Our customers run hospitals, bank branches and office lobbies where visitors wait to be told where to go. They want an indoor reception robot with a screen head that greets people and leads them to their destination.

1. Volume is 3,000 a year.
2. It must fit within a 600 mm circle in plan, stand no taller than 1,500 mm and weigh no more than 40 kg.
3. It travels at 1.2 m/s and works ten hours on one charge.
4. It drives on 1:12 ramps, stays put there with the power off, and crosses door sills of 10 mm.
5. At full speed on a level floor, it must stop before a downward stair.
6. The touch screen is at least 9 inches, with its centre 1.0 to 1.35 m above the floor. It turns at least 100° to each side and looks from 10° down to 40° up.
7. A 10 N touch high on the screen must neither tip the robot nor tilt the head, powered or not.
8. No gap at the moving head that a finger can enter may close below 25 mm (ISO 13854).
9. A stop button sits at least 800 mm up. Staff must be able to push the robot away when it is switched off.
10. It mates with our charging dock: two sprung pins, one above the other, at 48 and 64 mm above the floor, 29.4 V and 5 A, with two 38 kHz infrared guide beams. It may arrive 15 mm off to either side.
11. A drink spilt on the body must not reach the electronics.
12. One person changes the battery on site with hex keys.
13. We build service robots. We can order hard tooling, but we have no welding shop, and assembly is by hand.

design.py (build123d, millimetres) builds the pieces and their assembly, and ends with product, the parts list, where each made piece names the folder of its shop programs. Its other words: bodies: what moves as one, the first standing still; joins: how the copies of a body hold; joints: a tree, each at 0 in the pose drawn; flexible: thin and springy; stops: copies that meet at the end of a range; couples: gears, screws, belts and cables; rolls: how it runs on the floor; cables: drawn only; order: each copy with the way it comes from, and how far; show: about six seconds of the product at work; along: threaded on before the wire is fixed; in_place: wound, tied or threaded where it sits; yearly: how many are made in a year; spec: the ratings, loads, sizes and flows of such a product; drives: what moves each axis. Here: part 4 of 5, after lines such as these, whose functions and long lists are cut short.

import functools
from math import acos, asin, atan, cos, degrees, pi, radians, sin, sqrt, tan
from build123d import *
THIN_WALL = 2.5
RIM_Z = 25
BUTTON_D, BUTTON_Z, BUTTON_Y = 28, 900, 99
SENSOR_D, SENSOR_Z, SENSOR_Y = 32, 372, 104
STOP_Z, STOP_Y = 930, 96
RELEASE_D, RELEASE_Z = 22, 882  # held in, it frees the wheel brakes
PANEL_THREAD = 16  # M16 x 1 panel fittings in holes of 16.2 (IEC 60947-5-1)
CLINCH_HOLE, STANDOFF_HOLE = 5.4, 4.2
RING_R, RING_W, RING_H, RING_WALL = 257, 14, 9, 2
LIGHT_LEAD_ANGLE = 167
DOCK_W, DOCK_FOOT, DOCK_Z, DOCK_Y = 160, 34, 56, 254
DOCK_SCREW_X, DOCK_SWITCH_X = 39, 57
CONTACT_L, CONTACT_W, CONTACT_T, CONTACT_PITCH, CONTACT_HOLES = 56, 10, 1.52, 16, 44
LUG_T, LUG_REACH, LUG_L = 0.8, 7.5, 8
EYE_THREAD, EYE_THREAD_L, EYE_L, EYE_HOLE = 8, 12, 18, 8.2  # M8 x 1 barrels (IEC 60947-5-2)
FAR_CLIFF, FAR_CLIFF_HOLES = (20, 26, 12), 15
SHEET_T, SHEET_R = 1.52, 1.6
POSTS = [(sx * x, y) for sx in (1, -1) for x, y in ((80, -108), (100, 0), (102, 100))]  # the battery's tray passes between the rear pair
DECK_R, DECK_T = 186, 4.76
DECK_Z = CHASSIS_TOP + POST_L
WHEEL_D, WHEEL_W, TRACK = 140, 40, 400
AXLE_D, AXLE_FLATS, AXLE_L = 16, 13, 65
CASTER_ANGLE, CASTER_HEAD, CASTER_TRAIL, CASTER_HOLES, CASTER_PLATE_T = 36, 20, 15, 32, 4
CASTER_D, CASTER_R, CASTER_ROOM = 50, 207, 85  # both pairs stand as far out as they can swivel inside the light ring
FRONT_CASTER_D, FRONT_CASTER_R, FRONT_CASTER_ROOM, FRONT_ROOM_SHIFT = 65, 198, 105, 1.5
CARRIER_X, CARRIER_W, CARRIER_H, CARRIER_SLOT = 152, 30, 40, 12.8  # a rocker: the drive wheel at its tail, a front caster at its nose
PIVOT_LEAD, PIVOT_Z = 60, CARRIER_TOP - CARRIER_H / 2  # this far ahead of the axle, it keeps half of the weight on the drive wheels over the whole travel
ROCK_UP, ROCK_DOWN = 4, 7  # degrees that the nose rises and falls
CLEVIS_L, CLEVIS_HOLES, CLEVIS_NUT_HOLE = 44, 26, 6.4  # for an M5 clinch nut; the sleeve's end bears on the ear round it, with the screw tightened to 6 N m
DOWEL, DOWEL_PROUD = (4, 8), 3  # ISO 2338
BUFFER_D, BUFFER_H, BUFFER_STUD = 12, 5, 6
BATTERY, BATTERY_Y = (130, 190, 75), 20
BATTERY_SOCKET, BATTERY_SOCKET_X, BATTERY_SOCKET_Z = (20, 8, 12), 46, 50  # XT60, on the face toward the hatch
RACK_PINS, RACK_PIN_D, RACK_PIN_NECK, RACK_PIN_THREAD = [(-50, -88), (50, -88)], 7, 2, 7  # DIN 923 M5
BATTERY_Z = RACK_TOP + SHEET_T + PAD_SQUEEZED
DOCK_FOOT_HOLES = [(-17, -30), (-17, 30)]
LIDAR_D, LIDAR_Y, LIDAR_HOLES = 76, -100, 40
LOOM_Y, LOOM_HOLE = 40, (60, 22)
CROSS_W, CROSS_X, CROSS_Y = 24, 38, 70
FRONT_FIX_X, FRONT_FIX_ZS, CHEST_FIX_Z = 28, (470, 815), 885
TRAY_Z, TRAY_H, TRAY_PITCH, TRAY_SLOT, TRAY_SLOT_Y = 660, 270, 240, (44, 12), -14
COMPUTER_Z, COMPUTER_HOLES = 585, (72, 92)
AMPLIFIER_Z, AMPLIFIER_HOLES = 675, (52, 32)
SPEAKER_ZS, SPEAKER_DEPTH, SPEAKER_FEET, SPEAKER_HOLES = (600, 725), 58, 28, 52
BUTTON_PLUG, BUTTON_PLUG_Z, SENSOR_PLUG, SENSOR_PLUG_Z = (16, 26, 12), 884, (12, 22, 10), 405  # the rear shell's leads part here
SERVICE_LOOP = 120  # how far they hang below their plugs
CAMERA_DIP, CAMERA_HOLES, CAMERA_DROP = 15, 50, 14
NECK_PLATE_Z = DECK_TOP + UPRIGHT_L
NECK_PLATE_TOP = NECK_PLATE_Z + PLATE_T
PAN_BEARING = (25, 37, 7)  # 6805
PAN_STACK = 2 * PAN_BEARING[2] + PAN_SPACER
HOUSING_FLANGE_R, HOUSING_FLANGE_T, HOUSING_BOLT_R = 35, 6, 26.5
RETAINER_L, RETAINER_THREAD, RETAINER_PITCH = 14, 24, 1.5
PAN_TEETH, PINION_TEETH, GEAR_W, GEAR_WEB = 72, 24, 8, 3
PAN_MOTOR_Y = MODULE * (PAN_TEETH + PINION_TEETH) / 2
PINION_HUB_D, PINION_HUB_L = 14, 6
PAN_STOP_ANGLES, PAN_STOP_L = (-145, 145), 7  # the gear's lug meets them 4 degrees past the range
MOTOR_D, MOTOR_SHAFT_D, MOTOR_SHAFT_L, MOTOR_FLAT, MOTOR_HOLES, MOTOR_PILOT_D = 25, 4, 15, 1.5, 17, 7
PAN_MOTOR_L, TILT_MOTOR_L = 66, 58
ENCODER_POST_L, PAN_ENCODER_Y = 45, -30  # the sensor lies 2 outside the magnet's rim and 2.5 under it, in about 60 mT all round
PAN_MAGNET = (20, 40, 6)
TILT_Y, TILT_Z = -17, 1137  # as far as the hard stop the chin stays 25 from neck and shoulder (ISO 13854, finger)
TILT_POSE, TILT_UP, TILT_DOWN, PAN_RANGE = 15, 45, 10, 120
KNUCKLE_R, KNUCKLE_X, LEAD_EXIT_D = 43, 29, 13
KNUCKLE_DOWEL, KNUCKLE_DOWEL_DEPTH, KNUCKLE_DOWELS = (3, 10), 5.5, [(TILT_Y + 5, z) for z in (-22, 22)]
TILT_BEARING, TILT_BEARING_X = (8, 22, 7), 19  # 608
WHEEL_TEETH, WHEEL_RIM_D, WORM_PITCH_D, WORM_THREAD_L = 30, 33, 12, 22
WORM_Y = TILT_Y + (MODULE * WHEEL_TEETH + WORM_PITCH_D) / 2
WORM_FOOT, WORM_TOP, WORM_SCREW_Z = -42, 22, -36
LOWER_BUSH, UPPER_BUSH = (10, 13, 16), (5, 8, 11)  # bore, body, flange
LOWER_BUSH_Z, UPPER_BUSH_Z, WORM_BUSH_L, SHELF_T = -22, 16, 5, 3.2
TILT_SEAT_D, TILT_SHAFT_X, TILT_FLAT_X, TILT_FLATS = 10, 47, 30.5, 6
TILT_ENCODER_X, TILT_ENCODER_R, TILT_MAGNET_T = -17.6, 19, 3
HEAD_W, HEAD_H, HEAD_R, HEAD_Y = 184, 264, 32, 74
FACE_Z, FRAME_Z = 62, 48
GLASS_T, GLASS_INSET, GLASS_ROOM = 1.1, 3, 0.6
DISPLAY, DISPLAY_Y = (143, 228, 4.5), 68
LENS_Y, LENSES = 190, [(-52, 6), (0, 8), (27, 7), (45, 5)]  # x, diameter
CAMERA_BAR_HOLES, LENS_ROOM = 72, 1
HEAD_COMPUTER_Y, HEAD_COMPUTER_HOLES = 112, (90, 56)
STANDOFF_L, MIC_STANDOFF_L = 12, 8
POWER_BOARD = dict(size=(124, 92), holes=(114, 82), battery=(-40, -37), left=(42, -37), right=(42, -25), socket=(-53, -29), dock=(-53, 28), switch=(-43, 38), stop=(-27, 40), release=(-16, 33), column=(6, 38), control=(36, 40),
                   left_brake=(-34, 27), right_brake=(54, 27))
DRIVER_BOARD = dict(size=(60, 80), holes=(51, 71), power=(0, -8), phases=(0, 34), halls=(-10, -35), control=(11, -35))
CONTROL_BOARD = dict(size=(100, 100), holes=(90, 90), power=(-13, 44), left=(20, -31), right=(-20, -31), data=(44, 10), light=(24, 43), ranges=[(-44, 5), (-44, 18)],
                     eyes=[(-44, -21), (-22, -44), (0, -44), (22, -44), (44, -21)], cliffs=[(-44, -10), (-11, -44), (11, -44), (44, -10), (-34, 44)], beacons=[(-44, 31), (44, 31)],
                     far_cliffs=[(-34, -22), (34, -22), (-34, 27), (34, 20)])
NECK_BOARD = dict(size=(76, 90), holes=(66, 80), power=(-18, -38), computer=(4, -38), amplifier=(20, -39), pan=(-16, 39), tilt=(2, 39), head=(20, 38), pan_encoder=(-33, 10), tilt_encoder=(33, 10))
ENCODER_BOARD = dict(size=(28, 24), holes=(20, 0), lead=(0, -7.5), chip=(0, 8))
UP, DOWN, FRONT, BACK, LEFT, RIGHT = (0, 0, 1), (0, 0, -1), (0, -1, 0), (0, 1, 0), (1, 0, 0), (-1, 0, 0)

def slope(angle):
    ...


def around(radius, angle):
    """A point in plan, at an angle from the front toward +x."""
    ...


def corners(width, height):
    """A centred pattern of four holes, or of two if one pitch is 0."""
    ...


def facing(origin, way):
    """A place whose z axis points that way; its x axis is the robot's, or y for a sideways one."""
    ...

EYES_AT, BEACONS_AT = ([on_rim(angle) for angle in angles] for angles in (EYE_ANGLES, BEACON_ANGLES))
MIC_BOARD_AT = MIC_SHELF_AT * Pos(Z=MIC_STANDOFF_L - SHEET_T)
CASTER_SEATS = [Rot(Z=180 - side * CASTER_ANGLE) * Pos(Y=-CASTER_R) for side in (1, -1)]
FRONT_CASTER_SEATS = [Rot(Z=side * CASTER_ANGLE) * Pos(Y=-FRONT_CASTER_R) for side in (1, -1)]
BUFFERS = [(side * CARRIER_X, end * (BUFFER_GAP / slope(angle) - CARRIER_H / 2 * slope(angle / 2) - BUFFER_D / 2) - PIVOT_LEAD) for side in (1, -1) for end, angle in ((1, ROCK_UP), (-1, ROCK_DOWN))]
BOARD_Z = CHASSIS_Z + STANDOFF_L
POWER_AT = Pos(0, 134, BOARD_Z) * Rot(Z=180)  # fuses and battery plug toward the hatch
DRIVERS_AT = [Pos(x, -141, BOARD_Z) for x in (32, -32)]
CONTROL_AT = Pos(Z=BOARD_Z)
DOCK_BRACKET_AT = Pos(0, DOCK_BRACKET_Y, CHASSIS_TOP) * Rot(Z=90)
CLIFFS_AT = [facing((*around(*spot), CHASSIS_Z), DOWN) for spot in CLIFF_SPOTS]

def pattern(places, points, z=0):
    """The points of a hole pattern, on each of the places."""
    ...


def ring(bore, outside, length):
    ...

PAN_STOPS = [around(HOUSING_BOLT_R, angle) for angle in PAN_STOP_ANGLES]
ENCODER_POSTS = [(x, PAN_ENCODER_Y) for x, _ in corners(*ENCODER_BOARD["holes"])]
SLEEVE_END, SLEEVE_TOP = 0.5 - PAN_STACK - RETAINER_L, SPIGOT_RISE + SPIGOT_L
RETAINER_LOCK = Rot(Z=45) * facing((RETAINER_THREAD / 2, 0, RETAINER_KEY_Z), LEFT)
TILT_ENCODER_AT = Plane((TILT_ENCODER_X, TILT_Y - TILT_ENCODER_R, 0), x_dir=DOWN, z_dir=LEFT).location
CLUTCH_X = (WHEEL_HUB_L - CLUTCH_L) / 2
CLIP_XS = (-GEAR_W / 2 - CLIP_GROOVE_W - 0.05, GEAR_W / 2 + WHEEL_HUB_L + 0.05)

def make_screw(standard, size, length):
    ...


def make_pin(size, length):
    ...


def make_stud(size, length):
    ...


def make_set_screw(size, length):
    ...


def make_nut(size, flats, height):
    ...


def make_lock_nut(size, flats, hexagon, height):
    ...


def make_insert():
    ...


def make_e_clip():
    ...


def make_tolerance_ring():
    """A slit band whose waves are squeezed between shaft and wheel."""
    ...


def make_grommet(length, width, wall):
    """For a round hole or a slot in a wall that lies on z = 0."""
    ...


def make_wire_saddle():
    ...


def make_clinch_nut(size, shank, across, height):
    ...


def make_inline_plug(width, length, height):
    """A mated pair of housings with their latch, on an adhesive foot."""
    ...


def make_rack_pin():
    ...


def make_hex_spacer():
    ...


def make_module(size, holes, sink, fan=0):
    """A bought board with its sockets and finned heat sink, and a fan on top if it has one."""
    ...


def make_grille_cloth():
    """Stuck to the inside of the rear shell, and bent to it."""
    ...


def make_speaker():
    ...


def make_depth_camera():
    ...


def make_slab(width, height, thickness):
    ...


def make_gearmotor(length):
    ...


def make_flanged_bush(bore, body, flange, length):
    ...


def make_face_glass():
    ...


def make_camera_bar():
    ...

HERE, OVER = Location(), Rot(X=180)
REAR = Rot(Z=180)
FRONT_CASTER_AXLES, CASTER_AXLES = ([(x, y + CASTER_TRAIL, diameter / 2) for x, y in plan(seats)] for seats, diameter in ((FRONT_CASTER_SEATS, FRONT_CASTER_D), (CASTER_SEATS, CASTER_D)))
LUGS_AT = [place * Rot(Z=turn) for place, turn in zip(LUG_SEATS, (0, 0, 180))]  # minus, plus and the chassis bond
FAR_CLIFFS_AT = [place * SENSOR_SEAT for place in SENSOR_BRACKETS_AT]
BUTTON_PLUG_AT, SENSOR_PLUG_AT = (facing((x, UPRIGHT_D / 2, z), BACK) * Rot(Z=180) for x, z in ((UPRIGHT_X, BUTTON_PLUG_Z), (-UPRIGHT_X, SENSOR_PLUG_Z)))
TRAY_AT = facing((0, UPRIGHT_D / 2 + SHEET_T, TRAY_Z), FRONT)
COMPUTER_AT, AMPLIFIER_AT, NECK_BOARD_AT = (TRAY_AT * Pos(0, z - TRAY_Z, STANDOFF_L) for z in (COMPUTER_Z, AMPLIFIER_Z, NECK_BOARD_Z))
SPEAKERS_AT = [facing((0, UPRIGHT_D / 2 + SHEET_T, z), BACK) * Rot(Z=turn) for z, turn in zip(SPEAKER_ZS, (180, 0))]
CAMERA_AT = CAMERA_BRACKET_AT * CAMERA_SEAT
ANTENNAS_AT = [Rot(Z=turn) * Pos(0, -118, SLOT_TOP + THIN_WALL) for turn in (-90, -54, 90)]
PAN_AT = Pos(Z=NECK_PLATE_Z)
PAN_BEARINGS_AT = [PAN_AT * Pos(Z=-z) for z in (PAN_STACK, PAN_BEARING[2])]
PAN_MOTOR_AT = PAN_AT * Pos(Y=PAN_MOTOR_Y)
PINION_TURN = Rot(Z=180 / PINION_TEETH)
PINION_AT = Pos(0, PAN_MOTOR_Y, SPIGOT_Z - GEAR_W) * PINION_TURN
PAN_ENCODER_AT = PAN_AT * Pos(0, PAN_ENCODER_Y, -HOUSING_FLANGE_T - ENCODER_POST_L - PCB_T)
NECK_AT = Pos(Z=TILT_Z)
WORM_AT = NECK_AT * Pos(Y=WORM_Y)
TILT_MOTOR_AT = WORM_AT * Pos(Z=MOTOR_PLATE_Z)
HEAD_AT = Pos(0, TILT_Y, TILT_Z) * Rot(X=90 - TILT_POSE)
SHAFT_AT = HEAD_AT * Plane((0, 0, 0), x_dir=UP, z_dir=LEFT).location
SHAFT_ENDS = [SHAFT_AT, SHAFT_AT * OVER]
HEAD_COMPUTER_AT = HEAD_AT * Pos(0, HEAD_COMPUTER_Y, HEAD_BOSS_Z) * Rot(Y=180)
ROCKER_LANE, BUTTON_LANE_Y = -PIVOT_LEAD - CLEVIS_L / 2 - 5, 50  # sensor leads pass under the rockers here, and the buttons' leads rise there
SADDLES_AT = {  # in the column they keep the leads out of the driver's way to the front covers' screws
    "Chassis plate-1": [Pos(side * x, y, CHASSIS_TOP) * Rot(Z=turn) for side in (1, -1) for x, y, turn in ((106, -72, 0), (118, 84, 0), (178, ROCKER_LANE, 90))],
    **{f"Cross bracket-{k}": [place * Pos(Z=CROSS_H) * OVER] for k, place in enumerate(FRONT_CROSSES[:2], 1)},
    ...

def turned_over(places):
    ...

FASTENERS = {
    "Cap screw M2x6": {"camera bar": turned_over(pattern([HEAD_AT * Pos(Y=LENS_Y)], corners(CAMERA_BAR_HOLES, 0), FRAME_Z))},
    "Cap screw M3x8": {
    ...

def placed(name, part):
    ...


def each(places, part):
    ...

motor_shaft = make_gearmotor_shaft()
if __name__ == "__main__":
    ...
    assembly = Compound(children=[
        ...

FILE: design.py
        BUTTON_PLUG_AT * make_inline_plug(*BUTTON_PLUG),  # Button plug-1
        SENSOR_PLUG_AT * make_inline_plug(*SENSOR_PLUG),  # Sensor plug-1
        COMPUTER_AT * make_module((80, 100), COMPUTER_HOLES, (55, 70, 26), fan=50),  # Navigation computer-1
        AMPLIFIER_AT * make_module((60, 40), AMPLIFIER_HOLES, (20, 20, 16)),  # Amplifier-1
        *each(pattern(SPEAKERS_AT, [(0, 0)], SPEAKER_DEPTH), make_speaker()),  # Speaker
        *each([REAR * Pos(Z=z) for z in SPEAKER_ZS], make_grille_cloth()),  # Grille cloth
        *each(ANTENNAS_AT, make_slab(50, 12, 0.6)),  # Antenna
        CAMERA_AT * make_depth_camera(),  # Depth camera-1
        PAN_MOTOR_AT * make_gearmotor(PAN_MOTOR_L),  # Pan motor-1
        PAN_MOTOR_AT * PINION_TURN * motor_shaft,  # Pan motor shaft-1
        TILT_MOTOR_AT * make_gearmotor(TILT_MOTOR_L),  # Tilt motor-1
        TILT_MOTOR_AT * motor_shaft,  # Tilt motor shaft-1
        *each(PAN_BEARINGS_AT, ring(PAN_BEARING[0], 28.8, PAN_BEARING[2])),  # Pan bearing inner ring
        *each(PAN_BEARINGS_AT, ring(29.2, *PAN_BEARING[1:])),  # Pan bearing outer ring
        *each(pattern(SHAFT_ENDS, [(0, 0)], TILT_BEARING_X), ring(TILT_BEARING[0], 12.5, TILT_BEARING[2])),  # Tilt bearing inner ring
        *each(pattern(SHAFT_ENDS, [(0, 0)], TILT_BEARING_X), ring(12.9, *TILT_BEARING[1:])),  # Tilt bearing outer ring
        WORM_AT * Pos(Z=LOWER_BUSH_Z) * OVER * make_flanged_bush(*LOWER_BUSH, WORM_BUSH_L),  # Lower worm bush-1
        WORM_AT * Pos(Z=UPPER_BUSH_Z) * make_flanged_bush(*UPPER_BUSH, WORM_BUSH_L),  # Upper worm bush-1
        PAN_BEARINGS_AT[0] * Pos(Z=-RETAINER_L - PAN_MAGNET[2]) * ring(*PAN_MAGNET),  # Pan magnet-1
        SHAFT_AT * Pos(Z=-13.2) * ring(TILT_SEAT_D + 0.05, 24, TILT_MAGNET_T),  # Tilt magnet-1
        HEAD_AT * Pos(0, HEAD_Y, FACE_Z) * make_face_glass(),  # Face glass-1
        HEAD_AT * Pos(0, DISPLAY_Y, FACE_Z - GLASS_T - DISPLAY[2]) * make_slab(*DISPLAY),  # Display-1
        HEAD_AT * Pos(0, LENS_Y, FRAME_Z + THIN_WALL) * make_camera_bar(),  # Camera bar-1
        HEAD_COMPUTER_AT * make_module((100, 66), HEAD_COMPUTER_HOLES, (50, 50, 22)),  # Head computer-1
        *each(pattern([HERE], PAN_STOPS, NECK_PLATE_TOP), ring(4.3, 7, PAN_STOP_L)),  # Stop sleeve
        SHAFT_AT * Pos(Z=CLUTCH_X) * make_tolerance_ring(),  # Tolerance ring-1
        *each([SHAFT_AT * Pos(Z=x) for x in CLIP_XS], make_e_clip()),  # E-clip
        Pos(0, LOOM_Y, DECK_Z) * make_grommet(*LOOM_HOLE, DECK_T),  # Deck grommet-1
        TRAY_AT * Pos(Y=TRAY_SLOT_Y) * make_grommet(*TRAY_SLOT, SHEET_T),  # Tray grommet-1
        NECK_AT * Pos(0, TILT_Y, KNUCKLE_R - 4) * make_grommet(LEAD_EXIT_D, LEAD_EXIT_D, 4),  # Neck grommet-1
        *each([place for places in SADDLES_AT.values() for place in places], make_wire_saddle()),  # Wire saddle
        PAN_BEARINGS_AT[0] * RETAINER_LOCK * Pos(Z=6) * make_set_screw(4, 6),  # Retainer set screw-1
        PINION_AT * facing((MOTOR_FLAT + 5, 0, -PINION_HUB_L / 2), LEFT) * make_set_screw(3, 5),  # Pinion set screw-1
        WORM_AT * facing((MOTOR_FLAT + 3, 0, WORM_SCREW_Z), LEFT) * make_set_screw(3, 3),  # Worm set screw-1
        *each(turned_over(pattern([PAN_AT], ENCODER_POSTS, -HOUSING_FLANGE_T)), make_hex_spacer()),  # Hex spacer
        *placed("Cap screw M2x6", make_screw("ISO4762", 2, 6)),  # Cap screw M2x6
        *placed("Cap screw M3x8", make_screw("ISO4762", 3, 8)),  # Cap screw M3x8
        *placed("Cap screw M4x8", make_screw("ISO4762", 4, 8)),  # Cap screw M4x8
        *placed("Cap screw M4x12", make_screw("ISO4762", 4, 12)),  # Cap screw M4x12
        *placed("Cap screw M4x16", make_screw("ISO4762", 4, 16)),  # Cap screw M4x16
        *placed("Cap screw M5x14", make_screw("ISO4762", 5, 14)),  # Cap screw M5x14
        *placed("Cap screw M5x16", make_screw("ISO4762", 5, 16)),  # Cap screw M5x16
        *placed("Cap screw M5x20", make_screw("ISO4762", 5, 20)),  # Cap screw M5x20
        *placed("Cap screw M5x45", make_screw("ISO4762", 5, 45)),  # Cap screw M5x45
        *placed("Cap screw M6x16", make_screw("ISO4762", 6, 16)),  # Cap screw M6x16
        *placed("Button screw M3x5", make_screw("ISO7380", 3, 5)),  # Button screw M3x5
        *placed("Button screw M3x6", make_screw("ISO7380", 3, 6)),  # Button screw M3x6
        *placed("Button screw M3x8", make_screw("ISO7380", 3, 8)),  # Button screw M3x8
        *placed("Button screw M3x10", make_screw("ISO7380", 3, 10)),  # Button screw M3x10
        *placed("Button screw M3x12", make_screw("ISO7380", 3, 12)),  # Button screw M3x12
        *placed("Button screw M4x8", make_screw("ISO7380", 4, 8)),  # Button screw M4x8
        *placed("Button screw M4x10", make_screw("ISO7380", 4, 10)),  # Button screw M4x10
        *placed("Button screw M6x10", make_screw("ISO7380", 6, 10)),  # Button screw M6x10
        *placed("Button screw M6x16", make_screw("ISO7380", 6, 16)),  # Button screw M6x16
        *placed("Tapping screw 2.9x9.5", make_screw("TAPPING", 2.9, 9.5)),  # Tapping screw 2.9x9.5
        *placed("Tapping screw 2.9x13", make_screw("TAPPING", 2.9, 13)),  # Tapping screw 2.9x13
        *placed("Tapping screw 3.5x13", make_screw("TAPPING", 3.5, 13)),  # Tapping screw 3.5x13
        *placed("Standoff M3x12", ring(3, STANDOFF_HOLE, STANDOFF_L)),  # Standoff M3x12
        *placed("Standoff M3x8", ring(3, STANDOFF_HOLE, MIC_STANDOFF_L)),  # Standoff M3x8
        *placed("Clinch nut M4", make_clinch_nut(4, CLINCH_HOLE, 7.9, 2)),  # Clinch nut M4
        *placed("Clinch nut M5", make_clinch_nut(5, CLEVIS_NUT_HOLE, 8.7, 2)),  # Clinch nut M5
        *placed("Stud M4x10", make_stud(4, 10)),  # Stud M4x10
        *placed("Rack pin", make_rack_pin()),  # Rack pin
        *placed("Nut M5", make_nut(5, 8, 4.7)),  # Nut M5
        *placed("Dowel 4x8", make_pin(*DOWEL)),  # Dowel 4x8
        *placed("Dowel 3x10", make_pin(*KNUCKLE_DOWEL)),  # Dowel 3x10
        *placed("Insert M4x8", make_insert()),  # Insert M4x8
        *placed("Lock nut M3", make_lock_nut(3, 5.5, 2.4, 4)),  # Lock nut M3
        *placed("Lock nut M4", make_lock_nut(4, 7, 3.2, 5)),  # Lock nut M4
        *placed("Lock nut M5", make_lock_nut(5, 8, 4.7, 6.2)),  # Lock nut M5
        *placed("Panel nut M16", make_nut(PANEL_THREAD, 24, 8)),  # Panel nut M16
        *placed("Sensor nut M8", make_nut(EYE_THREAD, 13, 4)),  # Sensor nut M8
    ])


# ================================================================ Cables
BEND = 3.5  # diameters of radius at each corner
UNDER_RACK, UNDER_DECK = 83, 181  # leads pass below and above the battery's way out
JACKET, GREY, RED, ORANGE, FLEX = "black rubber", "grey plastic", "#c0281e plastic", "#e07818 plastic", "#c88a2c plastic"


def laid(body, diameter, points):
    """A stretch that is tied to one body: its corners rounded, as places with directions."""
    points = [Vector(p) for p in points]
    ways = [(b - a).normalized() for a, b in zip(points, points[1:])]
    spots = [(points[0], ways[0])]
    for point, before, after in zip(points[1:], ways, ways[1:]):
        setback = BEND * diameter * slope(before.get_angle(after) / 2)
        spots += [(point - before * setback, before), (point + after * setback, after)]
    return [[body, [round(v, 2) for v in point], [round(v, 4) for v in way]] for point, way in [*spots, (points[-1], ways[-1])]]


def cable(diameter, finish, **stretches):
    """Between the stretches on two bodies the cable hangs free."""
    return {"d": diameter, "finish": finish, "through": [spot for body, points in stretches.items() for spot in laid(body.replace("_", " "), diameter, points)]}


def on(place, *points):
    return [(place * Pos(point)).position for point in points]


def out_of(place, socket, rise, shift=0, mouth=6):
    """From a board's socket straight out to the first corner."""
    return on(place, *[(socket[0] + shift, socket[1], z) for z in (mouth, rise)])


def into(*socket, **more):
    return out_of(*socket, **more)[::-1]


def riser(x, y):
    """Up through the deck and the lidar slot to the underside of the navigation computer."""
    return [(x, y, 300), (x, 4, 440), (x, 4, COMPUTER_Z - 50)]


def port(x, rise):
    """A socket along the top of the navigation computer."""
    return COMPUTER_AT, (x, 43), rise, 0, 8


def round_battery(board, socket, rise, lane, x, y):
    """From a low board out to a lane beside the battery, up it, and under the deck to the loom's slot."""
    start = out_of(board, socket, rise)
    return [*start, (lane, start[1].Y, start[1].Z), (lane, y, UNDER_DECK), (x, y, UNDER_DECK)]


def wheel_cables(side, x, driver):
    """Supply and control lead of one wheel driver, and the phase, sensor and brake leads that arch over to its axle on the rocker."""
    axle = lambda y, reach: {f"{side}_carrier": [(x * reach, y, 95), (x * reach, y, WHEEL_D / 2), (x * (TRACK / 2 - AXLE_L), y, WHEEL_D / 2)]}
    control, over = out_of(driver, DRIVER_BOARD["control"], 26), UNDER_RACK - BOARD_Z
    return [cable(5, RED, frame=[*out_of(POWER_AT, POWER_BOARD[side], over), (x * 58, 115, UNDER_RACK), (x * 58, -110, UNDER_RACK), *into(driver, DRIVER_BOARD["power"], over)]),
            cable(3.5, GREY, frame=[*control, control[1] + (0, 90, 0), *into(CONTROL_AT, CONTROL_BOARD[side], 26)]),
            cable(5, ORANGE, frame=[*out_of(driver, DRIVER_BOARD["phases"], 37), (x * 102, -128, 74), (x * 102, -88, 45), (x * 102, -46, 45), (x * 102, -46, 92)], **axle(-3, 117)),
            cable(4, JACKET, frame=[*out_of(driver, DRIVER_BOARD["halls"], 50), (x * 60, -124, 90), (x * 110, -118, 86), (x * 110, -85, 45), (x * 110, -50, 45), (x * 110, -50, 110)], **axle(2.5, 113)),
            cable(2.4, RED, frame=[*out_of(POWER_AT, POWER_BOARD[f"{side}_brake"], 22), (x * 80, 124, 62), (x * 118, 122, 52), (x * 118, 98, 42), (x * 118, 64, 42), (x * 118, 64, 100)], **axle(6.2, 123))]


def eye_lead(place, socket, rise, *way):
    """From the back of an infrared sensor to the chassis controller."""
    return cable(2.2, GREY, frame=[*on(place, (0, 0, -EYE_L), (0, 0, -EYE_L - 10)), *way, *into(CONTROL_AT, socket, rise)])


def eye_leads():
    forward = lambda x: (20, (x, -195, 60), (x, -75, 60))
    under_rocker = lambda side, lane: [(side * 196, ROCKER_LANE + lane, 37.5), (side * (92 + lane), ROCKER_LANE + lane, 37.5), (side * (86 + lane), -55 + 3 * lane, 60)]
    eyes = [(20, (-196, -118, 44), *under_rocker(-1, -2)), forward(-6), forward(0), forward(6), (20, (196, -118, 44), *under_rocker(1, -2))]
    cliffs = [(20, (-212, ROCKER_LANE + 2, 56), *under_rocker(-1, 2)), forward(-3), forward(3), (20, (212, ROCKER_LANE + 2, 56), *under_rocker(1, 2)), (16, (-65, 184, 48), (-65, 70, 48))]
    beacons = [(20, (x, 196, 56), (x, 50, 56)) for x in (-65, 65)]
    return [eye_lead(place, socket, *way) for places, kind, ways in ((EYES_AT, "eyes", eyes), (CLIFFS_AT, "cliffs", cliffs), (BEACONS_AT, "beacons", beacons)) for place, socket, way in zip(places, CONTROL_BOARD[kind], ways)]


def far_cliff_lead(place, socket, lane, x, y):
    """From the chassis controller up through the deck, under the other leads, to a sensor on the slot's roof."""
    start, low, high = out_of(CONTROL_AT, socket, 28), UNDER_DECK - 5, 272
    return cable(2.2, GREY, frame=[*start, (lane, start[1].Y, start[1].Z), (lane, y, low), (x, y, low), (x, y, high), *on(place, *[(-FAR_CLIFF[0] / 2 - back, 0, FAR_CLIFF[2] / 2) for back in (30, 0)])])


def through_plug(place, size, pin, diameter, finish, harness, rise, pigtail):
    """The harness arches over into the top of an in-line plug; from its foot a service loop hangs to the rear shell."""
    top, foot = on(place, *[(pin, end * size[1] / 2, size[2] / 2) for end in (1, -1)])
    high, low = top.Z + rise, foot.Z - SERVICE_LOOP
    return [cable(diameter, finish, frame=[*harness, (*harness[-1][:2], high), (top.X, top.Y, high), top]),
            cable(diameter, finish, frame=[foot, (foot.X, foot.Y, low), (*pigtail[0][:2], low), *pigtail])]


def saddled(x, y, rise=20):
    """Up through the saddle in the middle of the upper front bracket."""
    return [(x, y, FRONT_FIX_ZS[1] - 10), (x, y, FRONT_FIX_ZS[1] + rise)]


def twist(x, y):
    """Slack under the pan joint, where the leads that run up its sleeve twist."""
    return [(2 * x, 2 * y, 862 + y), (2 * x, 2 * y, 878)]


def head_lead(x, finish, source):
    """Through the pan sleeve, up the stem, round the tilt shaft, and in a loop to the head's computer."""
    knuckle_way = [(7, TILT_Y, -30), (7, TILT_Y - 12, -6), (7, TILT_Y - 12, 6), (7, TILT_Y - 5, 18), (2.6, TILT_Y, KNUCKLE_R - 7), (2.6, TILT_Y, KNUCKLE_R + 2)]
    return cable(3.5, finish, frame=source + twist(4.5 * x, 0), neck=[(4.5 * x, 0, 985), (4.5 * x, 0, 1003), (7 * x, -13, 1032), *on(NECK_AT, *[(x * u, y, z) for u, y, z in knuckle_way])],
                 head=on(HEAD_AT, (45 * x, 55, 14), (72 * x, 42, 14), (69 * x, 68, 37), (69 * x, HEAD_COMPUTER_Y, 37), (39 * x, HEAD_COMPUTER_Y, 37)))


LIGHT_LEAD = around(RING_R, LIGHT_LEAD_ANGLE)
PACK_PLUG = Pos(BATTERY_SOCKET_X, BATTERY_Y + BATTERY[1] / 2 + BATTERY_SOCKET[1], BATTERY_Z + BATTERY_SOCKET_Z)
LUG_ENDS = [on(place, (LUG_REACH, 0, LUG_L), (LUG_REACH, 0, run)) for place, run in zip(LUGS_AT, (38, 38, 16))]
BUTTON_LANE_X = CROSS_X + SHEET_T + 4
CABLES = [  # without the plugs at the boards, the chassis bond's far lug and the ties between saddles
    *[cable(4, finish, frame=[*on(PACK_PLUG, (-pin, 0, 0), (-pin, 24 + pin, 0), (40, 24 + pin, 0)), (86, 158 + pin, 77 + pin), *into(POWER_AT, POWER_BOARD["battery"], 37 + pin, pin)]) for pin, finish in ((3.6, RED), (-3.6, JACKET))],
    *[cable(2.6, finish, frame=[*lug, (CONTACT_HOLES / 2, 186, 73 - pin), (CONTACT_HOLES / 2, 140, 73 - pin), *into(POWER_AT, POWER_BOARD["dock"], 33 - pin, pin)])
      for lug, pin, finish in zip(LUG_ENDS, (2, -2), (JACKET, RED))],
    *[cable(2.6, finish, frame=[(pin - DOCK_SWITCH_X, 241, DOCK_Z), (pin - DOCK_SWITCH_X, 200 + pin, DOCK_Z), (53 + pin, 186 + pin, 61), *into(POWER_AT, POWER_BOARD["socket"], 21, -pin)]) for pin, finish in ((2, RED), (-2, JACKET))],
    *[cable(2.6, RED, frame=[(pin + DOCK_SWITCH_X, 237, DOCK_Z), (pin + DOCK_SWITCH_X, 215, DOCK_Z), (pin + 61, 190, 67), (pin + 61, 96 - pin, 67), *into(POWER_AT * Pos(Y=pin), POWER_BOARD["switch"], 22)]) for pin in (-1.5, 1.5)],
    cable(2, "green plastic", frame=[*LUG_ENDS[2], *into(DOCK_BRACKET_AT, DOCK_FOOT_HOLES[1], 14, mouth=4)]),  # bonds the chassis
    *wheel_cables("left", 1, DRIVERS_AT[0]),
    *wheel_cables("right", -1, DRIVERS_AT[1]),
    *eye_leads(),
    *[far_cliff_lead(place, socket, *way) for place, socket, way in zip(FAR_CLIFFS_AT, CONTROL_BOARD["far_cliffs"], ((-91, 1, LOOM_Y + 2), (91, 7.5, LOOM_Y + 1), (-76, -1, LOOM_Y - 1), (76, 5, LOOM_Y + 5)))],
    cable(5, GREY, frame=out_of(POWER_AT, POWER_BOARD["control"], 26) + into(CONTROL_AT, CONTROL_BOARD["power"], 26)),
    cable(3, GREY, frame=[(*LIGHT_LEAD, RIM_Z), (*LIGHT_LEAD, 42), (52, 215, 46), (65, 184, 47), (65, 72, 47), *into(CONTROL_AT, CONTROL_BOARD["light"], 22)]),
    cable(7, JACKET, frame=[*round_battery(POWER_AT, POWER_BOARD["column"], 35, -86, -14, LOOM_Y + 5), (-14, LOOM_Y + 5, 280), (-3, -61, 435), (-3, -61, 495), (-31, -42, 560), (-31, -42, 630), (-18, -42, 670), *into(NECK_BOARD_AT, NECK_BOARD["power"], 51.5)]),
    *through_plug(BUTTON_PLUG_AT, BUTTON_PLUG, -4, 4, "yellow plastic", [*round_battery(POWER_AT, POWER_BOARD["stop"], 32, 80, 12, LOOM_Y + 7), (12, LOOM_Y + 7, 300), (BUTTON_LANE_X, BUTTON_LANE_Y + 4, 440)],
                  22, [(64, 56, STOP_Z), (34, 74, STOP_Z), (7, 74, STOP_Z)]),
    *through_plug(BUTTON_PLUG_AT, BUTTON_PLUG, 3, 3, GREY, [*round_battery(POWER_AT, POWER_BOARD["release"], 37, 86, 12, LOOM_Y + 2), (12, LOOM_Y + 2, 300), (BUTTON_LANE_X, BUTTON_LANE_Y - 3, 440)],
                  14, [(50, 70, RELEASE_Z), (30, 78, RELEASE_Z), (7, 78, RELEASE_Z)]),
    cable(3, GREY, frame=[*round_battery(CONTROL_AT, CONTROL_BOARD["ranges"][0], 24, -80, -4, LOOM_Y - 7), (-4, LOOM_Y - 7, 280), (0, -45, SENSOR_Z), (0, 26 - SENSOR_Y, SENSOR_Z)]),
    *through_plug(SENSOR_PLUG_AT, SENSOR_PLUG, 0, 3, GREY, [*round_battery(CONTROL_AT, CONTROL_BOARD["ranges"][1], 24, -80, -5, LOOM_Y - 2), (-5, LOOM_Y - 2, 310), (-32, LOOM_Y - 4, 390)],
                  14, [(-32, 58, SENSOR_Z), (0, 58, SENSOR_Z), (0, SENSOR_Y - 26, SENSOR_Z)]),
    cable(3.5, GREY, frame=[*round_battery(CONTROL_AT, CONTROL_BOARD["data"], 24, 80, 4, LOOM_Y - 5), *riser(4, LOOM_Y - 5)]),
    cable(3.5, JACKET, frame=[(0, LIDAR_Y + LIDAR_D / 2, 204), (0, -45, 204), (20, 0, 204), (20, LOOM_Y - 3, 204), *riser(20, LOOM_Y - 3)]),
    *[cable(1.2, JACKET, frame=[*on(place, (0, 4, 0.6), (0, 20, 30)), (2 * x, -52, 340), (x, 4, 510), (x, 4, COMPUTER_Z - 50)]) for place, x in zip(ANTENNAS_AT, (-12, -6, 12))],
    cable(4, RED, frame=out_of(NECK_BOARD_AT, NECK_BOARD["computer"], 40) + into(*port(4, 40))),
    cable(3, RED, frame=out_of(NECK_BOARD_AT, NECK_BOARD["amplifier"], 26) + into(AMPLIFIER_AT, (0, 15), 26, mouth=8)),
    cable(3, GREY, frame=out_of(*port(16, 26)) + into(AMPLIFIER_AT, (16, -14), 26, mouth=8)),
    *[cable(2.4, JACKET, frame=[(x, 4, AMPLIFIER_Z - 20), (x, 4, 645), (0, 78.3, 645 + x / 4), (0, 78.3, z - 3 * x)]) for x, z in zip((-8, 8), SPEAKER_ZS)],
    cable(3.5, JACKET, frame=[*out_of(*port(-12, 65)), (-12, -55.5, 740), *saddled(-6, -64), (-12, -55.5, 912), (-12, -70, 950)]),
    cable(2.5, GREY, frame=[*out_of(*port(-4, 69)), (-4, -59.5, 750), *saddled(-1, -64.5), (0, -59.5, BUTTON_Z), (0, 22 - BUTTON_Y, BUTTON_Z)]),
    cable(3, ORANGE, frame=[*out_of(NECK_BOARD_AT, NECK_BOARD["pan"], 26), (-14, -16.5, 802), (0, 60, 832), (0, 60, 868), (0, PAN_MOTOR_Y, 892), (0, PAN_MOTOR_Y, NECK_PLATE_Z - PAN_MOTOR_L)]),
    cable(3, GREY, frame=[*out_of(NECK_BOARD_AT, NECK_BOARD["pan_encoder"], 60, mouth=4), *saddled(-6.5, -59.5), (-5, -51, 880), (0, -51, 912), (0, -64, 944), *into(PAN_ENCODER_AT, ENCODER_BOARD["lead"], 20, mouth=4)]),
    cable(3, ORANGE, frame=[*out_of(NECK_BOARD_AT, NECK_BOARD["tilt"], 60), *saddled(0, -55.5), *twist(0, 4.5)], neck=[(0, 4.5, 985), (0, 4.5, 1003), (0, WORM_Y, 1020), *on(TILT_MOTOR_AT, (0, 0, -TILT_MOTOR_L))]),
    *[cable(1.6, finish, frame=[*out_of(NECK_BOARD_AT, NECK_BOARD["tilt_encoder"], 70, pin, 4), *saddled(4.5 + 1.5 * pin, -63, 36), *twist(pin, -5)],  # supply pair and signal wires
            neck=[(pin, -5, 985), (pin, -5, 1003), (pin - 2, -18, 1036), *on(NECK_AT, (pin - 3, -18, -37), (pin - 3, TILT_Y - 24, -29)), *into(NECK_AT * TILT_ENCODER_AT, ENCODER_BOARD["lead"], 14.6 + pin, -pin, 4)])
      for pin, finish in ((-1, RED), (1, GREY))],
    head_lead(1, RED, [*out_of(NECK_BOARD_AT, NECK_BOARD["head"], 58), *saddled(5, -56)]),
    head_lead(-1, GREY, [*out_of(*port(-22, 34)), (-26, -24.5, 700), (-26, -24.5, 730), (-5, -50, 775), *saddled(-4.5, -55.5)]),
    *[cable(0.5, FLEX, head=on(HEAD_AT, (x, 57, FACE_Z - GLASS_T - DISPLAY[2]), (x, 57, 37), (x, HEAD_COMPUTER_Y - 33, 37))) for x in (-30, 30)],
    cable(0.5, FLEX, head=on(HEAD_AT, (0, LENS_Y - 5, 53), (0, 158, 53), (0, 158, 37), (0, HEAD_COMPUTER_Y + 33, 37))),
    cable(1.6, GREY, head=on(HEAD_AT * MIC_BOARD_AT, (26, 20, -2), (26, 28, -2)) + on(HEAD_AT, (26, 172, -8), (30, 160, 37), (30, HEAD_COMPUTER_Y + 33, 37))),
]


# ================================================================ The product's lists
def fixing(role):
    """The copies of the fasteners that hold something, each with its place."""
    for name, roles in FASTENERS.items():
        uses = [(use, place) for use, places in roles.items() for place in places]
        if role in roles:
            return {f"{name}-{k}": place for k, (use, place) in enumerate(uses, 1) if use == role}


def fixings(*roles):
    return [copy for role in roles for copy in fixing(role)]


def copies(name, count):
    return [f"{name}-{k}" for k in range(1, count + 1)]


def pivot_bushes(carrier):
    """The inner and the outer one."""
    return [f"Pivot bush-{2 * carrier - k}" for k in (1, 0)]


def way_of(place):
    return tuple(round(v, 5) + 0 for v in place.z_axis.direction)


def put(names, way=None, travel=40):
    return {"put": [names] if isinstance(names, str) else list(names), **({"from": list(way), "travel": travel} if way else {})}


def fit(role, travel=20, way=1, only=slice(None)):
    """The steps that bring fasteners in along their own axes."""
    places = dict(list(fixing(role).items())[only])
    return [put([copy for copy, place in places.items() if way_of(place) == axis], [way * v for v in axis], travel) for axis in dict.fromkeys(map(way_of, places.values()))]


def caster_nuts(role, seat, only=slice(None)):
    """They slide in under the caster's plate from its corners."""
    return [put(copy, [round(v, 4) for v in (place.position - seat.position).project_to_plane(Plane.XY).normalized()], 45) for copy, place in list(fixing(role).items())[only]]


def saddles_on(holder):
    return [copy for copy in SADDLES if SADDLES[copy] == holder]


def stick_saddles(*holders):
    return [put(copy, way_of(place), 10) for holder in holders for copy, place in zip(saddles_on(holder), SADDLES_AT[holder])]


def group(name, *steps):
    return {"group": name, "steps": list(steps)}


def made(name, material, finish, **more):
    return {name: {"folder": name.lower().replace(" ", "_"), "material": material, "finish": finish, **more}}


def unit(name, grams, finish, material="steel", threads=()):
    return {"bought": name, "grams": grams, "finish": finish, "material": material, **({"threads": list(threads)} if threads else {})}


PITCH = {2: 0.4, 3: 0.5, 4: 0.7, 5: 0.8, EYE_THREAD: 1, PANEL_THREAD: 1, RETAINER_THREAD: RETAINER_PITCH}


def threads(size, start, end, points=((0, 0),), male=False):
    return [{"male": male, "d": size, "pitch": PITCH[size], "from": [x, y, start], "to": [x, y, end]} for x, y in points]


def hinge(name, on, moves, at, axis, **more):
    return {"name": name, "type": "hinge", "on": on, "moves": moves, "at": list(at), "axis": list(axis), **more}


SILVER, GRAPHITE, GUNMETAL, BLACK = "#d9dad8 paint", "#26272b paint", "#66676c paint", "#141416 plastic"
HUB_MOTOR = "brushless hub motor 24 V 100 W, 140 mm solid tyre, Hall sensors, 1024-line encoder and spring-applied brake of 2.5 N m"
FRONT_CASTER, CASTER = (f"swivel castor {diameter} mm, polyurethane, 40 kg" for diameter in (FRONT_CASTER_D, CASTER_D))

PAN_MOTOR, TILT_MOTOR = (f"DC planetary gear motor 25 mm 24 V 10 W 8000 rpm, {ratio}:1" for ratio in (64, 19))
MOTOR_THREADS = threads(3, 0, -6, corners(MOTOR_HOLES, 0))
BARREL_THREAD = threads(PANEL_THREAD, 0, -14, male=True)
EYE_BARREL = threads(EYE_THREAD, 0, -EYE_THREAD_L, male=True)
FACE_WAY, NAPE_WAY, CROWN_WAY = way_of(HEAD_AT), way_of(HEAD_AT * OVER), way_of(HEAD_AT * MIC_BOARD_AT)
WHEELS = [(1, "left", 1), (2, "right", -1)]  # copy, side, sign of x
CASTERS = [  # number, kind of piece, copy, and the body that carries it
    *[(k, "Front caster", k, f"{side} carrier") for k, side, _ in WHEELS],
    *[(k + 2, "Caster", k, "frame") for k, _, _ in WHEELS]]
SADDLES = {f"Wire saddle-{k}": holder for k, holder in enumerate((holder for holder, places in SADDLES_AT.items() for _ in places), 1)}

product = {
    "name": "Reception guide robot",
    "yearly": 3000,
    "pieces": {
        **made("Base rim", "PC-ABS", BLACK),
        **made("Light ring", "PC", "#8fc4ff plastic"),
        **made("Skirt panel", "ABS", SILVER),
        **made("Battery hatch", "ABS", SILVER),
        **made("Side skirt", "ABS", GRAPHITE),
        **made("Dock panel", "PC-ABS V0", BLACK),
        **made("Slot floor", "ABS", BLACK),
        **made("Slot roof", "ABS", BLACK),
        **made("Front shell", "ABS", SILVER),
        **made("Rear shell", "ABS", SILVER),
        **made("Lower vent baffle", "ABS", BLACK),
        **made("Upper vent baffle", "ABS", BLACK),
        **made("Flank", "PC-ABS", GRAPHITE),
        **made("Chest panel", "PC-ABS", GUNMETAL),
        **made("Chest window", "acrylic", "#08080a plastic"),
        **made("Button halo", "acrylic", "#5a6cff plastic"),
        **made("Shoulder cap", "PC-ABS", GUNMETAL),
        **made("Neck cover", "PC-ABS", BLACK),
        **made("Head frame", "aluminium A380", "#141416 paint"),
        **made("Head shell", "PC-ABS", BLACK),
        **made("Head baffle", "PC-ABS", BLACK),
        **made("Glass tape", "foam", "black rubber"),
        **made("Chassis plate", "mild steel S235", "zinc steel"),
        **made("Deck", "aluminium 5052-H32", "aluminium"),
        **made("Post", "aluminium 6061-T6", "aluminium"),
        **made("Caster bridge", "mild steel S235", "zinc steel"),
        **made("Clevis", "mild steel S235", "zinc steel"),
        **made("Pivot sleeve", "stainless steel 303", "steel"),
        **made("Wheel carrier", "aluminium 6061-T6", "aluminium"),
        **made("Axle clamp", "mild steel S235", "zinc steel"),
        **made("Caster arm", "mild steel S235", "zinc steel"),
        **made("Battery rack", "steel DC01", "zinc steel"),
        **made("Battery tray", "steel DC01", "zinc steel"),
        **made("Battery pad", "foam", "black rubber"),
        **made("Battery strap", "steel DC01", "zinc steel"),
        **made("Dock bracket", "steel DC01", "zinc steel"),
        **made("Dock contact", "brass C260", "nickel"),
        **made("Upright", "aluminium 6063-T6", "aluminium"),
        **made("Cross bracket", "steel DC01", "zinc steel"),
        **made("Column tray", "aluminium 5052-H32", "aluminium"),
        **made("Speaker box", "ABS", BLACK),
        **made("Cap bracket", "steel DC01", "zinc steel"),
        **made("Camera bracket", "steel DC01", "zinc steel"),
        **made("Sensor bracket", "steel DC01", "zinc steel"),
        **made("Neck plate", "mild steel S235", "zinc steel"),
        **made("Pan housing", "aluminium 6061-T6", "aluminium"),
        **made("Outer spacer", "aluminium 6061-T6", "aluminium"),
        **made("Inner spacer", "aluminium 6061-T6", "aluminium"),
        **made("Neck sleeve", "aluminium 6061-T6", "aluminium", threads=threads(RETAINER_THREAD, SLEEVE_END, -PAN_STACK - 3, male=True)),
        **made("Retainer", "aluminium 6061-T6", "aluminium", threads=threads(RETAINER_THREAD, 0, -RETAINER_L)),
        **made("Pan gear", "acetal (POM)", "white plastic"),
        **made("Pan pinion", "brass C360", "brass"),
        **made("Left neck half", "PA6-GF30", BLACK),
        **made("Right neck half", "PA6-GF30", BLACK),
        **made("Motor plate", "mild steel S235", "zinc steel"),
        **made("Worm", "alloy steel 42CrMo4", "steel"),
        **made("Tilt shaft", "steel C45", "steel"),
        **made("Tilt arm", "aluminium 6063-T6", "aluminium"),
        **made("Microphone bracket", "aluminium 5052-H32", "aluminium"),
        **made("Microphone gasket", "foam", "black rubber"),
        **made("Power board", "FR4", "green plastic"),
        **made("Wheel driver", "FR4", "green plastic"),
        **made("Chassis controller", "FR4", "green plastic"),
        **made("Neck board", "FR4", "green plastic"),
        **made("Encoder board", "FR4", "green plastic"),
        **made("Microphone board", "FR4", "green plastic"),
        "Hub motor stator": unit(HUB_MOTOR, 1600, "steel"),
        "Hub motor wheel": unit(HUB_MOTOR, 1200, "#1c1c1c plastic", "aluminium"),
        "Front caster plate": unit(FRONT_CASTER, 80, "zinc steel"),
        "Front caster fork": unit(FRONT_CASTER, 65, "zinc steel"),
        "Front caster wheel": unit(FRONT_CASTER, 80, "#2c2c2e plastic", "PA6"),
        "Caster plate": unit(CASTER, 80, "zinc steel"),
        "Caster fork": unit(CASTER, 60, "zinc steel"),
        "Caster wheel": unit(CASTER, 55, "#2c2c2e plastic", "PA6"),
        "Pivot bush": unit("flanged sintered bronze bush 10 x 13 x 10", 5, "bronze", "bronze"),
        "Rocker buffer": unit("rubber buffer 12 x 5 on a steel stud M4 x 6", 2, "black rubber", "rubber", threads(4, 0, -BUFFER_STUD, male=True)),
        "Battery": unit("lithium-ion battery pack 7S 25.2 V 30 Ah with protection board and thermistor", 4500, "#1f5fc0 plastic", "PVC"),
        "Lidar": unit("360 degree lidar 5 V 2.5 W", 190, BLACK, "ABS", threads(3, 0, 7, corners(LIDAR_HOLES, LIDAR_HOLES))),
        "Light strip": unit("self-adhesive S-shape RGB LED strip that bends in its plane, 12 V 6 W, 6 mm wide", 25, "#3d7bff plastic", "PET"),
        "Power switch": {"bought": "SWITCH rocker"},
        "Charge socket": {"bought": "JACK 5.5x2.1"},
        "Socket nut": {"bought": "ISO4035 M8x1"},
        "Contact sleeve": unit("round spacer 3.2 x 6 x 2.5, tinned brass", 0.4, "nickel", "brass"),
        "Contact washer": unit("large washer 3.2 x 9 x 0.8, tinned brass, DIN 9021", 0.4, "nickel", "brass"),
        "Ring lug": unit("angled crimp ring lug M3 for 1.5 mm2, tinned copper", 0.8, "nickel", "copper"),
        "Wave washer": {"bought": "DIN137 M3"},
        "Range sensor": unit("ultrasonic range sensor 5 V 0.1 W, M16 panel mount", 18, BLACK, "ABS", BARREL_THREAD),
        "Foot sensor": unit("infrared proximity sensor 5 V 0.05 W, range 20 to 400 mm, M8 barrel", 5, "#3a4048 plastic", "ABS", EYE_BARREL),
        "Cliff sensor": unit("infrared sensor with background suppression 5 V 0.05 W, on from 5 to 50 mm and off beyond, M8 barrel", 5, "#3a4048 plastic", "ABS", EYE_BARREL),
        "Far cliff sensor": unit("time-of-flight range sensor 5 V 0.35 W, 2 degree beam, 250 Hz, output on within 850 mm and off beyond", 6, BLACK, "ABS", threads(3, 0, 6, corners(0, FAR_CLIFF_HOLES))),
        "Dock receiver": unit("infrared beacon receiver 38 kHz 5 V 0.01 W, M8 barrel", 5, "#3a4048 plastic", "ABS", EYE_BARREL),
        "Chest button": unit("push button with blue ring light 5 V 0.1 W, M16 panel mount", 14, "#232a9c plastic", "PC", BARREL_THREAD),
        "Stop button": unit("latching emergency stop button 16 mm, two NC contacts 30 V 3 A", 25, "#c0281e plastic", "PA6", BARREL_THREAD),
        "Release button": unit("momentary push button 30 V 3 A, M16 panel mount", 12, BLACK, "PA6", BARREL_THREAD),
        "Button plug": unit("keyed latching in-line connector pair, 6 poles, 5 A, in a self-adhesive holder", 5, "white plastic", "PA6"),
        "Sensor plug": unit("keyed latching in-line connector pair, 4 poles, 2 A, in a self-adhesive holder", 3, "white plastic", "PA6"),
        "Navigation computer": unit("navigation computer module 12 V 15 W with heat sink and fan", 260, "dark grey paint", "aluminium"),
        "Amplifier": unit("class D amplifier module 18 V 3 W mean, two channels of 15 W", 40, "#1c3f8c plastic", "FR4"),
        "Speaker": unit("full-range speaker 52 mm 8 ohm 15 W", 150, "blackened steel"),
        "Grille cloth": unit("water-repellent acoustic cloth 58 x 58 with adhesive edge, holds back 200 mm of water", 1, BLACK, "PET"),
        "Antenna": unit("self-adhesive flexible antenna, Wi-Fi and 4G", 2, BLACK, "PET"),
        "Depth camera": unit("depth camera 5 V 2 W, USB", 45, BLACK, "aluminium", threads(3, 0, 6, corners(CAMERA_HOLES, 0))),
        "Pan motor": unit(PAN_MOTOR, 135, "steel", threads=MOTOR_THREADS),
        "Pan motor shaft": unit(PAN_MOTOR, 3, "steel"),
        "Tilt motor": unit(TILT_MOTOR, 115, "steel", threads=MOTOR_THREADS),
        "Tilt motor shaft": unit(TILT_MOTOR, 3, "steel"),
        "Worm wheel": unit("throated bronze worm wheel, module 1, 30 teeth, bore 10 H7", 55, "bronze", "bronze"),
        "Pan bearing inner ring": {"bought": "BEARING 6805"},
        "Pan bearing outer ring": {"bought": "BEARING 6805"},
        "Tilt bearing inner ring": {"bought": "BEARING 608"},
        "Tilt bearing outer ring": {"bought": "BEARING 608"},
        "Lower worm bush": unit("flanged sintered bronze bush 10 x 13 x 5", 3, "bronze", "bronze"),
        "Upper worm bush": unit("flanged sintered bronze bush 5 x 8 x 5", 2, "bronze", "bronze"),
        "Pan magnet": unit("diametric NdFeB ring magnet 20 x 40 x 6", 42, "nickel"),
        "Tilt magnet": unit("diametric ring magnet 10 x 24 x 3", 8, "nickel"),
        "Face glass": unit("strengthened cover glass with touch layer, 178 x 258 x 1.1", 125, "#0b0b0e plastic", "glass"),
        "Display": unit("10.1 inch LCD display 1200 x 1920, 3.3 V 3 W", 170, BLACK, "glass"),
        "Camera bar": unit("camera module with wide, face and infrared lenses, 5 V 1.5 W", 16, "#3a4048 plastic", "aluminium", threads(2, 0, 5, corners(CAMERA_BAR_HOLES, 0))),
        "Head computer": unit("interaction computer module 12 V 6 W with heat sink", 110, "dark grey paint", "aluminium"),
        "Stop sleeve": unit("round spacer 4.3 x 7 x 7", 1.3, "zinc steel"),
        "Tolerance ring": {**unit("tolerance ring 10 x 14, for a shaft groove", 0.7, "steel", "stainless steel"), "flexible": True},
        "E-clip": {"bought": "DIN6799 8"},
        "Deck grommet": unit("oval rubber grommet for a slot 60 x 22", 3, "black rubber", "rubber"),
        "Tray grommet": unit("oval rubber grommet for a slot 44 x 12", 1.5, "black rubber", "rubber"),
        "Neck grommet": unit("rubber grommet for a hole of 13", 1, "black rubber", "rubber"),
        "Wire saddle": unit("self-adhesive wire saddle, 18 x 14 inside", 0.8, "white plastic", "PA6"),
        "Retainer set screw": unit("set screw M4 x 6 with brass tip", 0.5, "blackened steel", threads=threads(4, 0, -6, male=True)),
        "Pinion set screw": {"bought": "ISO4026 M3x5"},
        "Worm set screw": {"bought": "ISO4026 M3x3"},
        "Hex spacer": unit(f"hexagon spacer M3 x {ENCODER_POST_L}, male and female", 8, "brass", "brass", threads(3, 0, -5, male=True) + threads(3, ENCODER_POST_L, ENCODER_POST_L - 7)),
        **{name: {"bought": f"{standard} {name.split()[-1]}"} for kind, standard in (("Cap", "ISO4762"), ("Button", "ISO7380"), ("Tapping", "TAPPING"), ("Standoff", "STANDOFF"), ("Clinch", "CLINCH"), ("Insert", "INSERT"), ("Lock", "ISO10511"),
                                                                                       ("Stud", "STUD"), ("Dowel", "ISO2338"))
           for name in FASTENERS if name.startswith(kind)},
        "Flange screw M5x12": unit("flanged button screw M5 x 12, ISO 7380-2", 3, "zinc steel", threads=threads(5, 0, -12, male=True)),
        "Rack pin": unit("slotted pan head screw with shoulder, DIN 923 M5 x 2", 3.5, "zinc steel", threads=threads(5, 0, -RACK_PIN_THREAD, male=True)),
        "Nut M5": {"bought": "ISO4032 M5"},
        "Sensor nut M8": {"bought": "ISO4035 M8x1"},
        "Panel nut M16": {"bought": "ISO4035 M16x1"},
    },
    "bodies": {
        "frame": ["Chassis plate-1"],
        **{f"{side} carrier": [f"Wheel carrier-{k}", f"Axle clamp-{k}", f"Hub motor stator-{k}", f"Caster arm-{k}", f"Front caster plate-{k}", *pivot_bushes(k),
                               *fixings(f"{side} axle", f"{side} arm", f"{side} caster", f"{side} caster nuts")] for k, side, _ in WHEELS},
        **{f"{side} wheel": [f"Hub motor wheel-{k}"] for k, side, _ in WHEELS},
        **{f"caster {part} {number}": [f"{kind} {part}-{k}"] for part in ("fork", "wheel") for number, kind, k, _ in CASTERS},
        "pinion": ["Pan pinion-1", "Pan motor shaft-1", "Pinion set screw-1"],
        "neck": ["Neck sleeve-1", "Inner spacer-1", "Retainer-1", "Retainer set screw-1", "Pan magnet-1", "Pan gear-1", "Left neck half-1", "Right neck half-1", "Neck cover-1", "Motor plate-1", "Tilt motor-1", "Lower worm bush-1", "Upper worm bush-1",
                 "Neck grommet-1", "Encoder board-2", *copies("Pan bearing inner ring", 2), *copies("Tilt bearing outer ring", 2), *fixings("pan gear", "tilt motor", "stem", "tilt encoder", "knuckle", "worm side", "knuckle dowels")],
        "worm": ["Worm-1", "Tilt motor shaft-1", "Worm set screw-1"],
        "head": ["Head frame-1", "Head shell-1", "Head baffle-1", "Glass tape-1", "Face glass-1", "Display-1", "Camera bar-1", "Head computer-1", "Microphone bracket-1", "Microphone board-1", "Microphone gasket-1", "Tilt shaft-1", "Worm wheel-1", "Tolerance ring-1",
                 "Tilt magnet-1", *copies("Tilt arm", 2), *copies("E-clip", 2), *copies("Tilt bearing inner ring", 2), *saddles_on("Head frame-1"),
                 *fixings("camera bar", "shaft ends", "head shell", "head frame", "head computer", "microphone board", "microphone bracket", "microphone standoffs")],
    },
    "joins": [
        *[[copy, sheet, "press"] for role, sheet in (("chassis standoffs", "Chassis plate-1"), ("tray standoffs", "Column tray-1"), ("tray nuts", "Column tray-1"), ("dock nuts", "Dock bracket-1"),
                                                     ("battery tray nuts", "Dock bracket-1"), ("strap studs", "Battery tray-1"), ("pan dowels", "Pan housing-1"), ("clevis dowels", "Chassis plate-1"),
                                                     ("lower rear nuts", "Cross bracket-4"), ("upper rear nuts", "Cross bracket-5"), ("microphone standoffs", "Microphone bracket-1")) for copy in fixing(role)],
        *[[bush, f"Wheel carrier-{k}", "press"] for k, _, _ in WHEELS for bush in pivot_bushes(k)],
        *[[nut, f"Clevis-{k}", "press"] for k, side, _ in WHEELS for nut in fixing(f"{side} pivot nut")],
        ["Battery pad-1", "Battery tray-1", "glue"],
        ["Light strip-1", "Base rim-1", "glue"],
        ["Power switch-1", "Dock panel-1", "snap"],
        *[[antenna, "Slot roof-1", "glue"] for antenna in copies("Antenna", 3)],
        ["Flank-1", "Upright-2", "snap"],
        ["Flank-2", "Upright-1", "snap"],
        ["Chest window-1", "Chest panel-1", "glue"],
        *[[piece, "Rear shell-1", "glue"] for piece in ("Lower vent baffle-1", "Upper vent baffle-1", *copies("Grille cloth", 2))],
        ["Head baffle-1", "Head shell-1", "glue"],
        *[[insert, "Base rim-1", "press"] for insert in fixing("inserts")],  # knurled and set hot
        *[[saddle, holder, "glue"] for saddle, holder in SADDLES.items()],
        ["Button plug-1", "Upright-2", "glue"],
        ["Sensor plug-1", "Upright-1", "glue"],
        ["Deck grommet-1", "Deck-1", "snap"],
        ["Tray grommet-1", "Column tray-1", "snap"],
        ["Pan magnet-1", "Retainer-1", "glue"],
        *[["Tolerance ring-1", other, "press"] for other in ("Tilt shaft-1", "Worm wheel-1")],
        ["Tilt magnet-1", "Tilt shaft-1", "glue"],
        *[["Glass tape-1", other, "glue"] for other in ("Head frame-1", "Face glass-1")],
        ["Display-1", "Face glass-1", "glue"],
        ["Microphone gasket-1", "Microphone board-1", "glue"],
    ],
    "joints": [
        *[hinge(f"{side} suspension", "frame", f"{side} carrier", (x * CARRIER_X, -PIVOT_LEAD, PIVOT_Z), LEFT, range=[-ROCK_UP, ROCK_DOWN]) for _, side, x in WHEELS],
        *[hinge(f"{side} wheel", f"{side} carrier", f"{side} wheel", (x * TRACK / 2, 0, WHEEL_D / 2), LEFT) for _, side, x in WHEELS],
        *[hinge(f"caster swivel {number}", body, f"caster fork {number}", (x, y - CASTER_TRAIL, 2 * z + CASTER_HEAD / 2), UP) for (number, _, _, body), (x, y, z) in zip(CASTERS, FRONT_CASTER_AXLES + CASTER_AXLES)],
        *[hinge(f"caster wheel {number}", f"caster fork {number}", f"caster wheel {number}", axle, LEFT) for number, axle in enumerate(FRONT_CASTER_AXLES + CASTER_AXLES, 1)],
        hinge("pan", "frame", "neck", (0, 0, NECK_PLATE_Z), UP, range=[-PAN_RANGE, PAN_RANGE]),
        hinge("pinion", "frame", "pinion", (0, PAN_MOTOR_Y, NECK_PLATE_Z), UP),
        hinge("tilt", "neck", "head", (0, TILT_Y, TILT_Z), LEFT, range=[TILT_POSE - TILT_UP, TILT_POSE + TILT_DOWN]),
        hinge("worm", "neck", "worm", (0, WORM_Y, TILT_Z), UP),
    ],
    # Pan and tilt are ended by the controller; their hard stops lie a few degrees further on.
    "stops": [{"joint": f"{side} suspension", "at": at, "between": [f"Wheel carrier-{k}", f"Rocker buffer-{buffer}"]} for k, side, _ in WHEELS for at, buffer in ((-ROCK_UP, 2 * k - 1), (ROCK_DOWN, 2 * k))],
    "couples": [
        {"follows": "pinion", "drive": "pan", "ratio": -PAN_TEETH / PINION_TEETH, "between": ["Pan pinion-1", "Pan gear-1"]},
        {"follows": "worm", "drive": "tilt", "ratio": -WHEEL_TEETH, "between": ["Worm-1", "Worm wheel-1"]},
    ],
    "rolls": {"along": list(FRONT), "wheels": [[f"{side} wheel", f"Hub motor wheel-{k}"] for k, side, _ in WHEELS] + [[f"caster wheel {number}", f"{kind} wheel-{k}"] for number, kind, k, _ in CASTERS]},
    "drives": [
        *[{"joint": f"{side} wheel", "by": [f"Hub motor stator-{k}", f"Hub motor wheel-{k}"], "rated": 3, "peak": 8, "speed": 980, "brake": True} for k, side, _ in WHEELS],  # 1.2 m/s
        {"joint": "pan", "by": ["Pan motor-1", "Pan motor shaft-1"], "rated": 1, "peak": 2.5, "speed": 90},
        {"joint": "tilt", "by": ["Tilt motor-1", "Tilt motor shaft-1"], "rated": 2, "peak": 3, "speed": 60},
    ],
    # Rail                   Source                          Cable                         Reaches
    #   25.2 V, 30 A fuse    battery                         battery leads                 power board
    #   25.2 V, 24 A peak    motor relay, after precharge    supply leads                  both wheel drivers, which make their own 5 V and 3.3 V
    #   25.2 V, 5 A fuse     power switch                    column loom, yellow lead      neck board, stop button, the converters
    #   25.2 V, 0.5 A        stop button, first contact      yellow lead, column loom      coils of the motor relay and the neck relay, precharge, brake switch
    #   25.2 V, 0.1 A        stop button, second contact     yellow lead, control leads    gate drivers of both wheels
    #   25.2 V, 0.4 A        brake switch, release button    brake leads                   both wheel brakes: 5 W each to lift, pulsed to 2 W to hold
    #   18 V, 3 A            converter on the neck board     amplifier lead                amplifier
    #   12 V, 3 A            converter on the power board    column loom                   navigation computer with its fan and sensors
    #   12 V, 3 A            converter on the power board    column loom, control lead     head computer with display and cameras, light strip
    #   5 V, 1 A             converter on the power board    control lead                  chassis controller, range, foot and cliff sensors, dock receivers
    #   29.4 V, 7.5 A fuse   5 A charger, a diode an inlet   dock leads, socket leads      battery
    # Hub motors: wheel drivers, by a phase lead (12 A peak) and a Hall and encoder lead each. Springs apply their brakes whenever the supply or the stop circuit opens.
    # Release button: fed ahead of the power switch, so that a robot that is off can be pushed while it is held in.
    # Pan and tilt motors and their encoder boards: neck board, by a lead each. It limits them to 0.77 A, reads their current, and backs off a joint that is held.
    # Stop button, release button and rear range sensor: by in-line plugs on the uprights, with service loops to the rear shell.
    # Light strip, range, foot and cliff sensors, dock receivers and the voltage at each charge inlet: chassis controller, which keeps the wheels off while the cord is in.
    # Speed: 1.2 m/s only while both front far cliff sensors have an echo; they lead the casters by 520 mm, and a stop takes 390. Without it the robot stops, and then creeps at 0.1 m/s on the near ones.
    # It reverses, at 0.3 m/s, only while both rear far cliff sensors have an echo.
    # Ramps are marked on its map, and it goes down them at 1 m/s at most.
    # Lidar, depth camera, chest button, antennas and fan: navigation computer.
    # Speakers: amplifier. Display, touch layer, camera bar and microphone board: head computer.
    "cables": CABLES,
    "order": [
        put("Chassis plate-1"),
        *fit("chassis standoffs", way=-1),
        *fit("clevis dowels"),
        *[step for k, seat in enumerate(CASTER_SEATS, 1) for step in (
            group(f"caster {k}", put([f"Caster plate-{k}", f"Caster fork-{k}", f"Caster wheel-{k}"]), put(f"Caster bridge-{k}", UP, 60),
                  *caster_nuts("caster nuts", seat, slice(4 * k - 4, 4 * k)), *fit("casters", only=slice(4 * k - 4, 4 * k))),
            put(f"@caster {k}", UP, 60))],
        *fit("bridges"),
        *stick_saddles("Chassis plate-1"),
        put(copies("Cliff sensor", len(CLIFFS_AT)), DOWN),
        *fit("cliff nuts"),
        put(copies("Rocker buffer", len(BUFFERS)), UP),
        *[step for k, side, _ in WHEELS for step in (group(f"{side} clevis", put(f"Clevis-{k}"), *fit(f"{side} pivot nut")), put(f"@{side} clevis", UP))],
        *fit("clevises", 60),
        *[step for k, side, x in WHEELS for step in (
            group(f"{side} caster", put([f"Front caster plate-{k}", f"Front caster fork-{k}", f"Front caster wheel-{k}"]), put(f"Caster arm-{k}", UP),
                  *caster_nuts(f"{side} caster nuts", FRONT_CASTER_SEATS[k - 1]), *fit(f"{side} caster", 30)),
            group(f"{side} drive", put(f"Wheel carrier-{k}"), *[put(bush, (way, 0, 0)) for bush, way in zip(pivot_bushes(k), (-x, x))], put(f"Pivot sleeve-{k}", (-x, 0, 0)),
                  put([f"Hub motor stator-{k}", f"Hub motor wheel-{k}"], UP, 90), put(f"Axle clamp-{k}", UP, 80), *fit(f"{side} axle"), put(f"@{side} caster", UP, 90), *fit(f"{side} arm")),
            put(f"@{side} drive", UP, 100))],
        *fit("pivots", 50),
        put(["Power board-1", "Chassis controller-1", *copies("Wheel driver", 2)], UP),
        *fit("low boards"),
        group("rack", put("Battery rack-1"), *fit("rack pins"), *fit("rack pin nuts")),
        put("@rack", UP, 70),
        *fit("rack"),
        group("dock bracket", put("Dock bracket-1"), *fit("dock nuts", 50), *fit("battery tray nuts", 60)),
        put("@dock bracket", UP),
        *fit("dock bracket", 70),
        put(copies("Post", len(POSTS)), UP, 100),
        *fit("post feet"),
        group("deck", put("Deck-1"), put("Deck grommet-1", UP), put(copies("Upright", 2), UP), *fit("upright feet"), put("Lidar-1", UP), *fit("lidar")),
        put("@deck", UP),
        *fit("deck"),
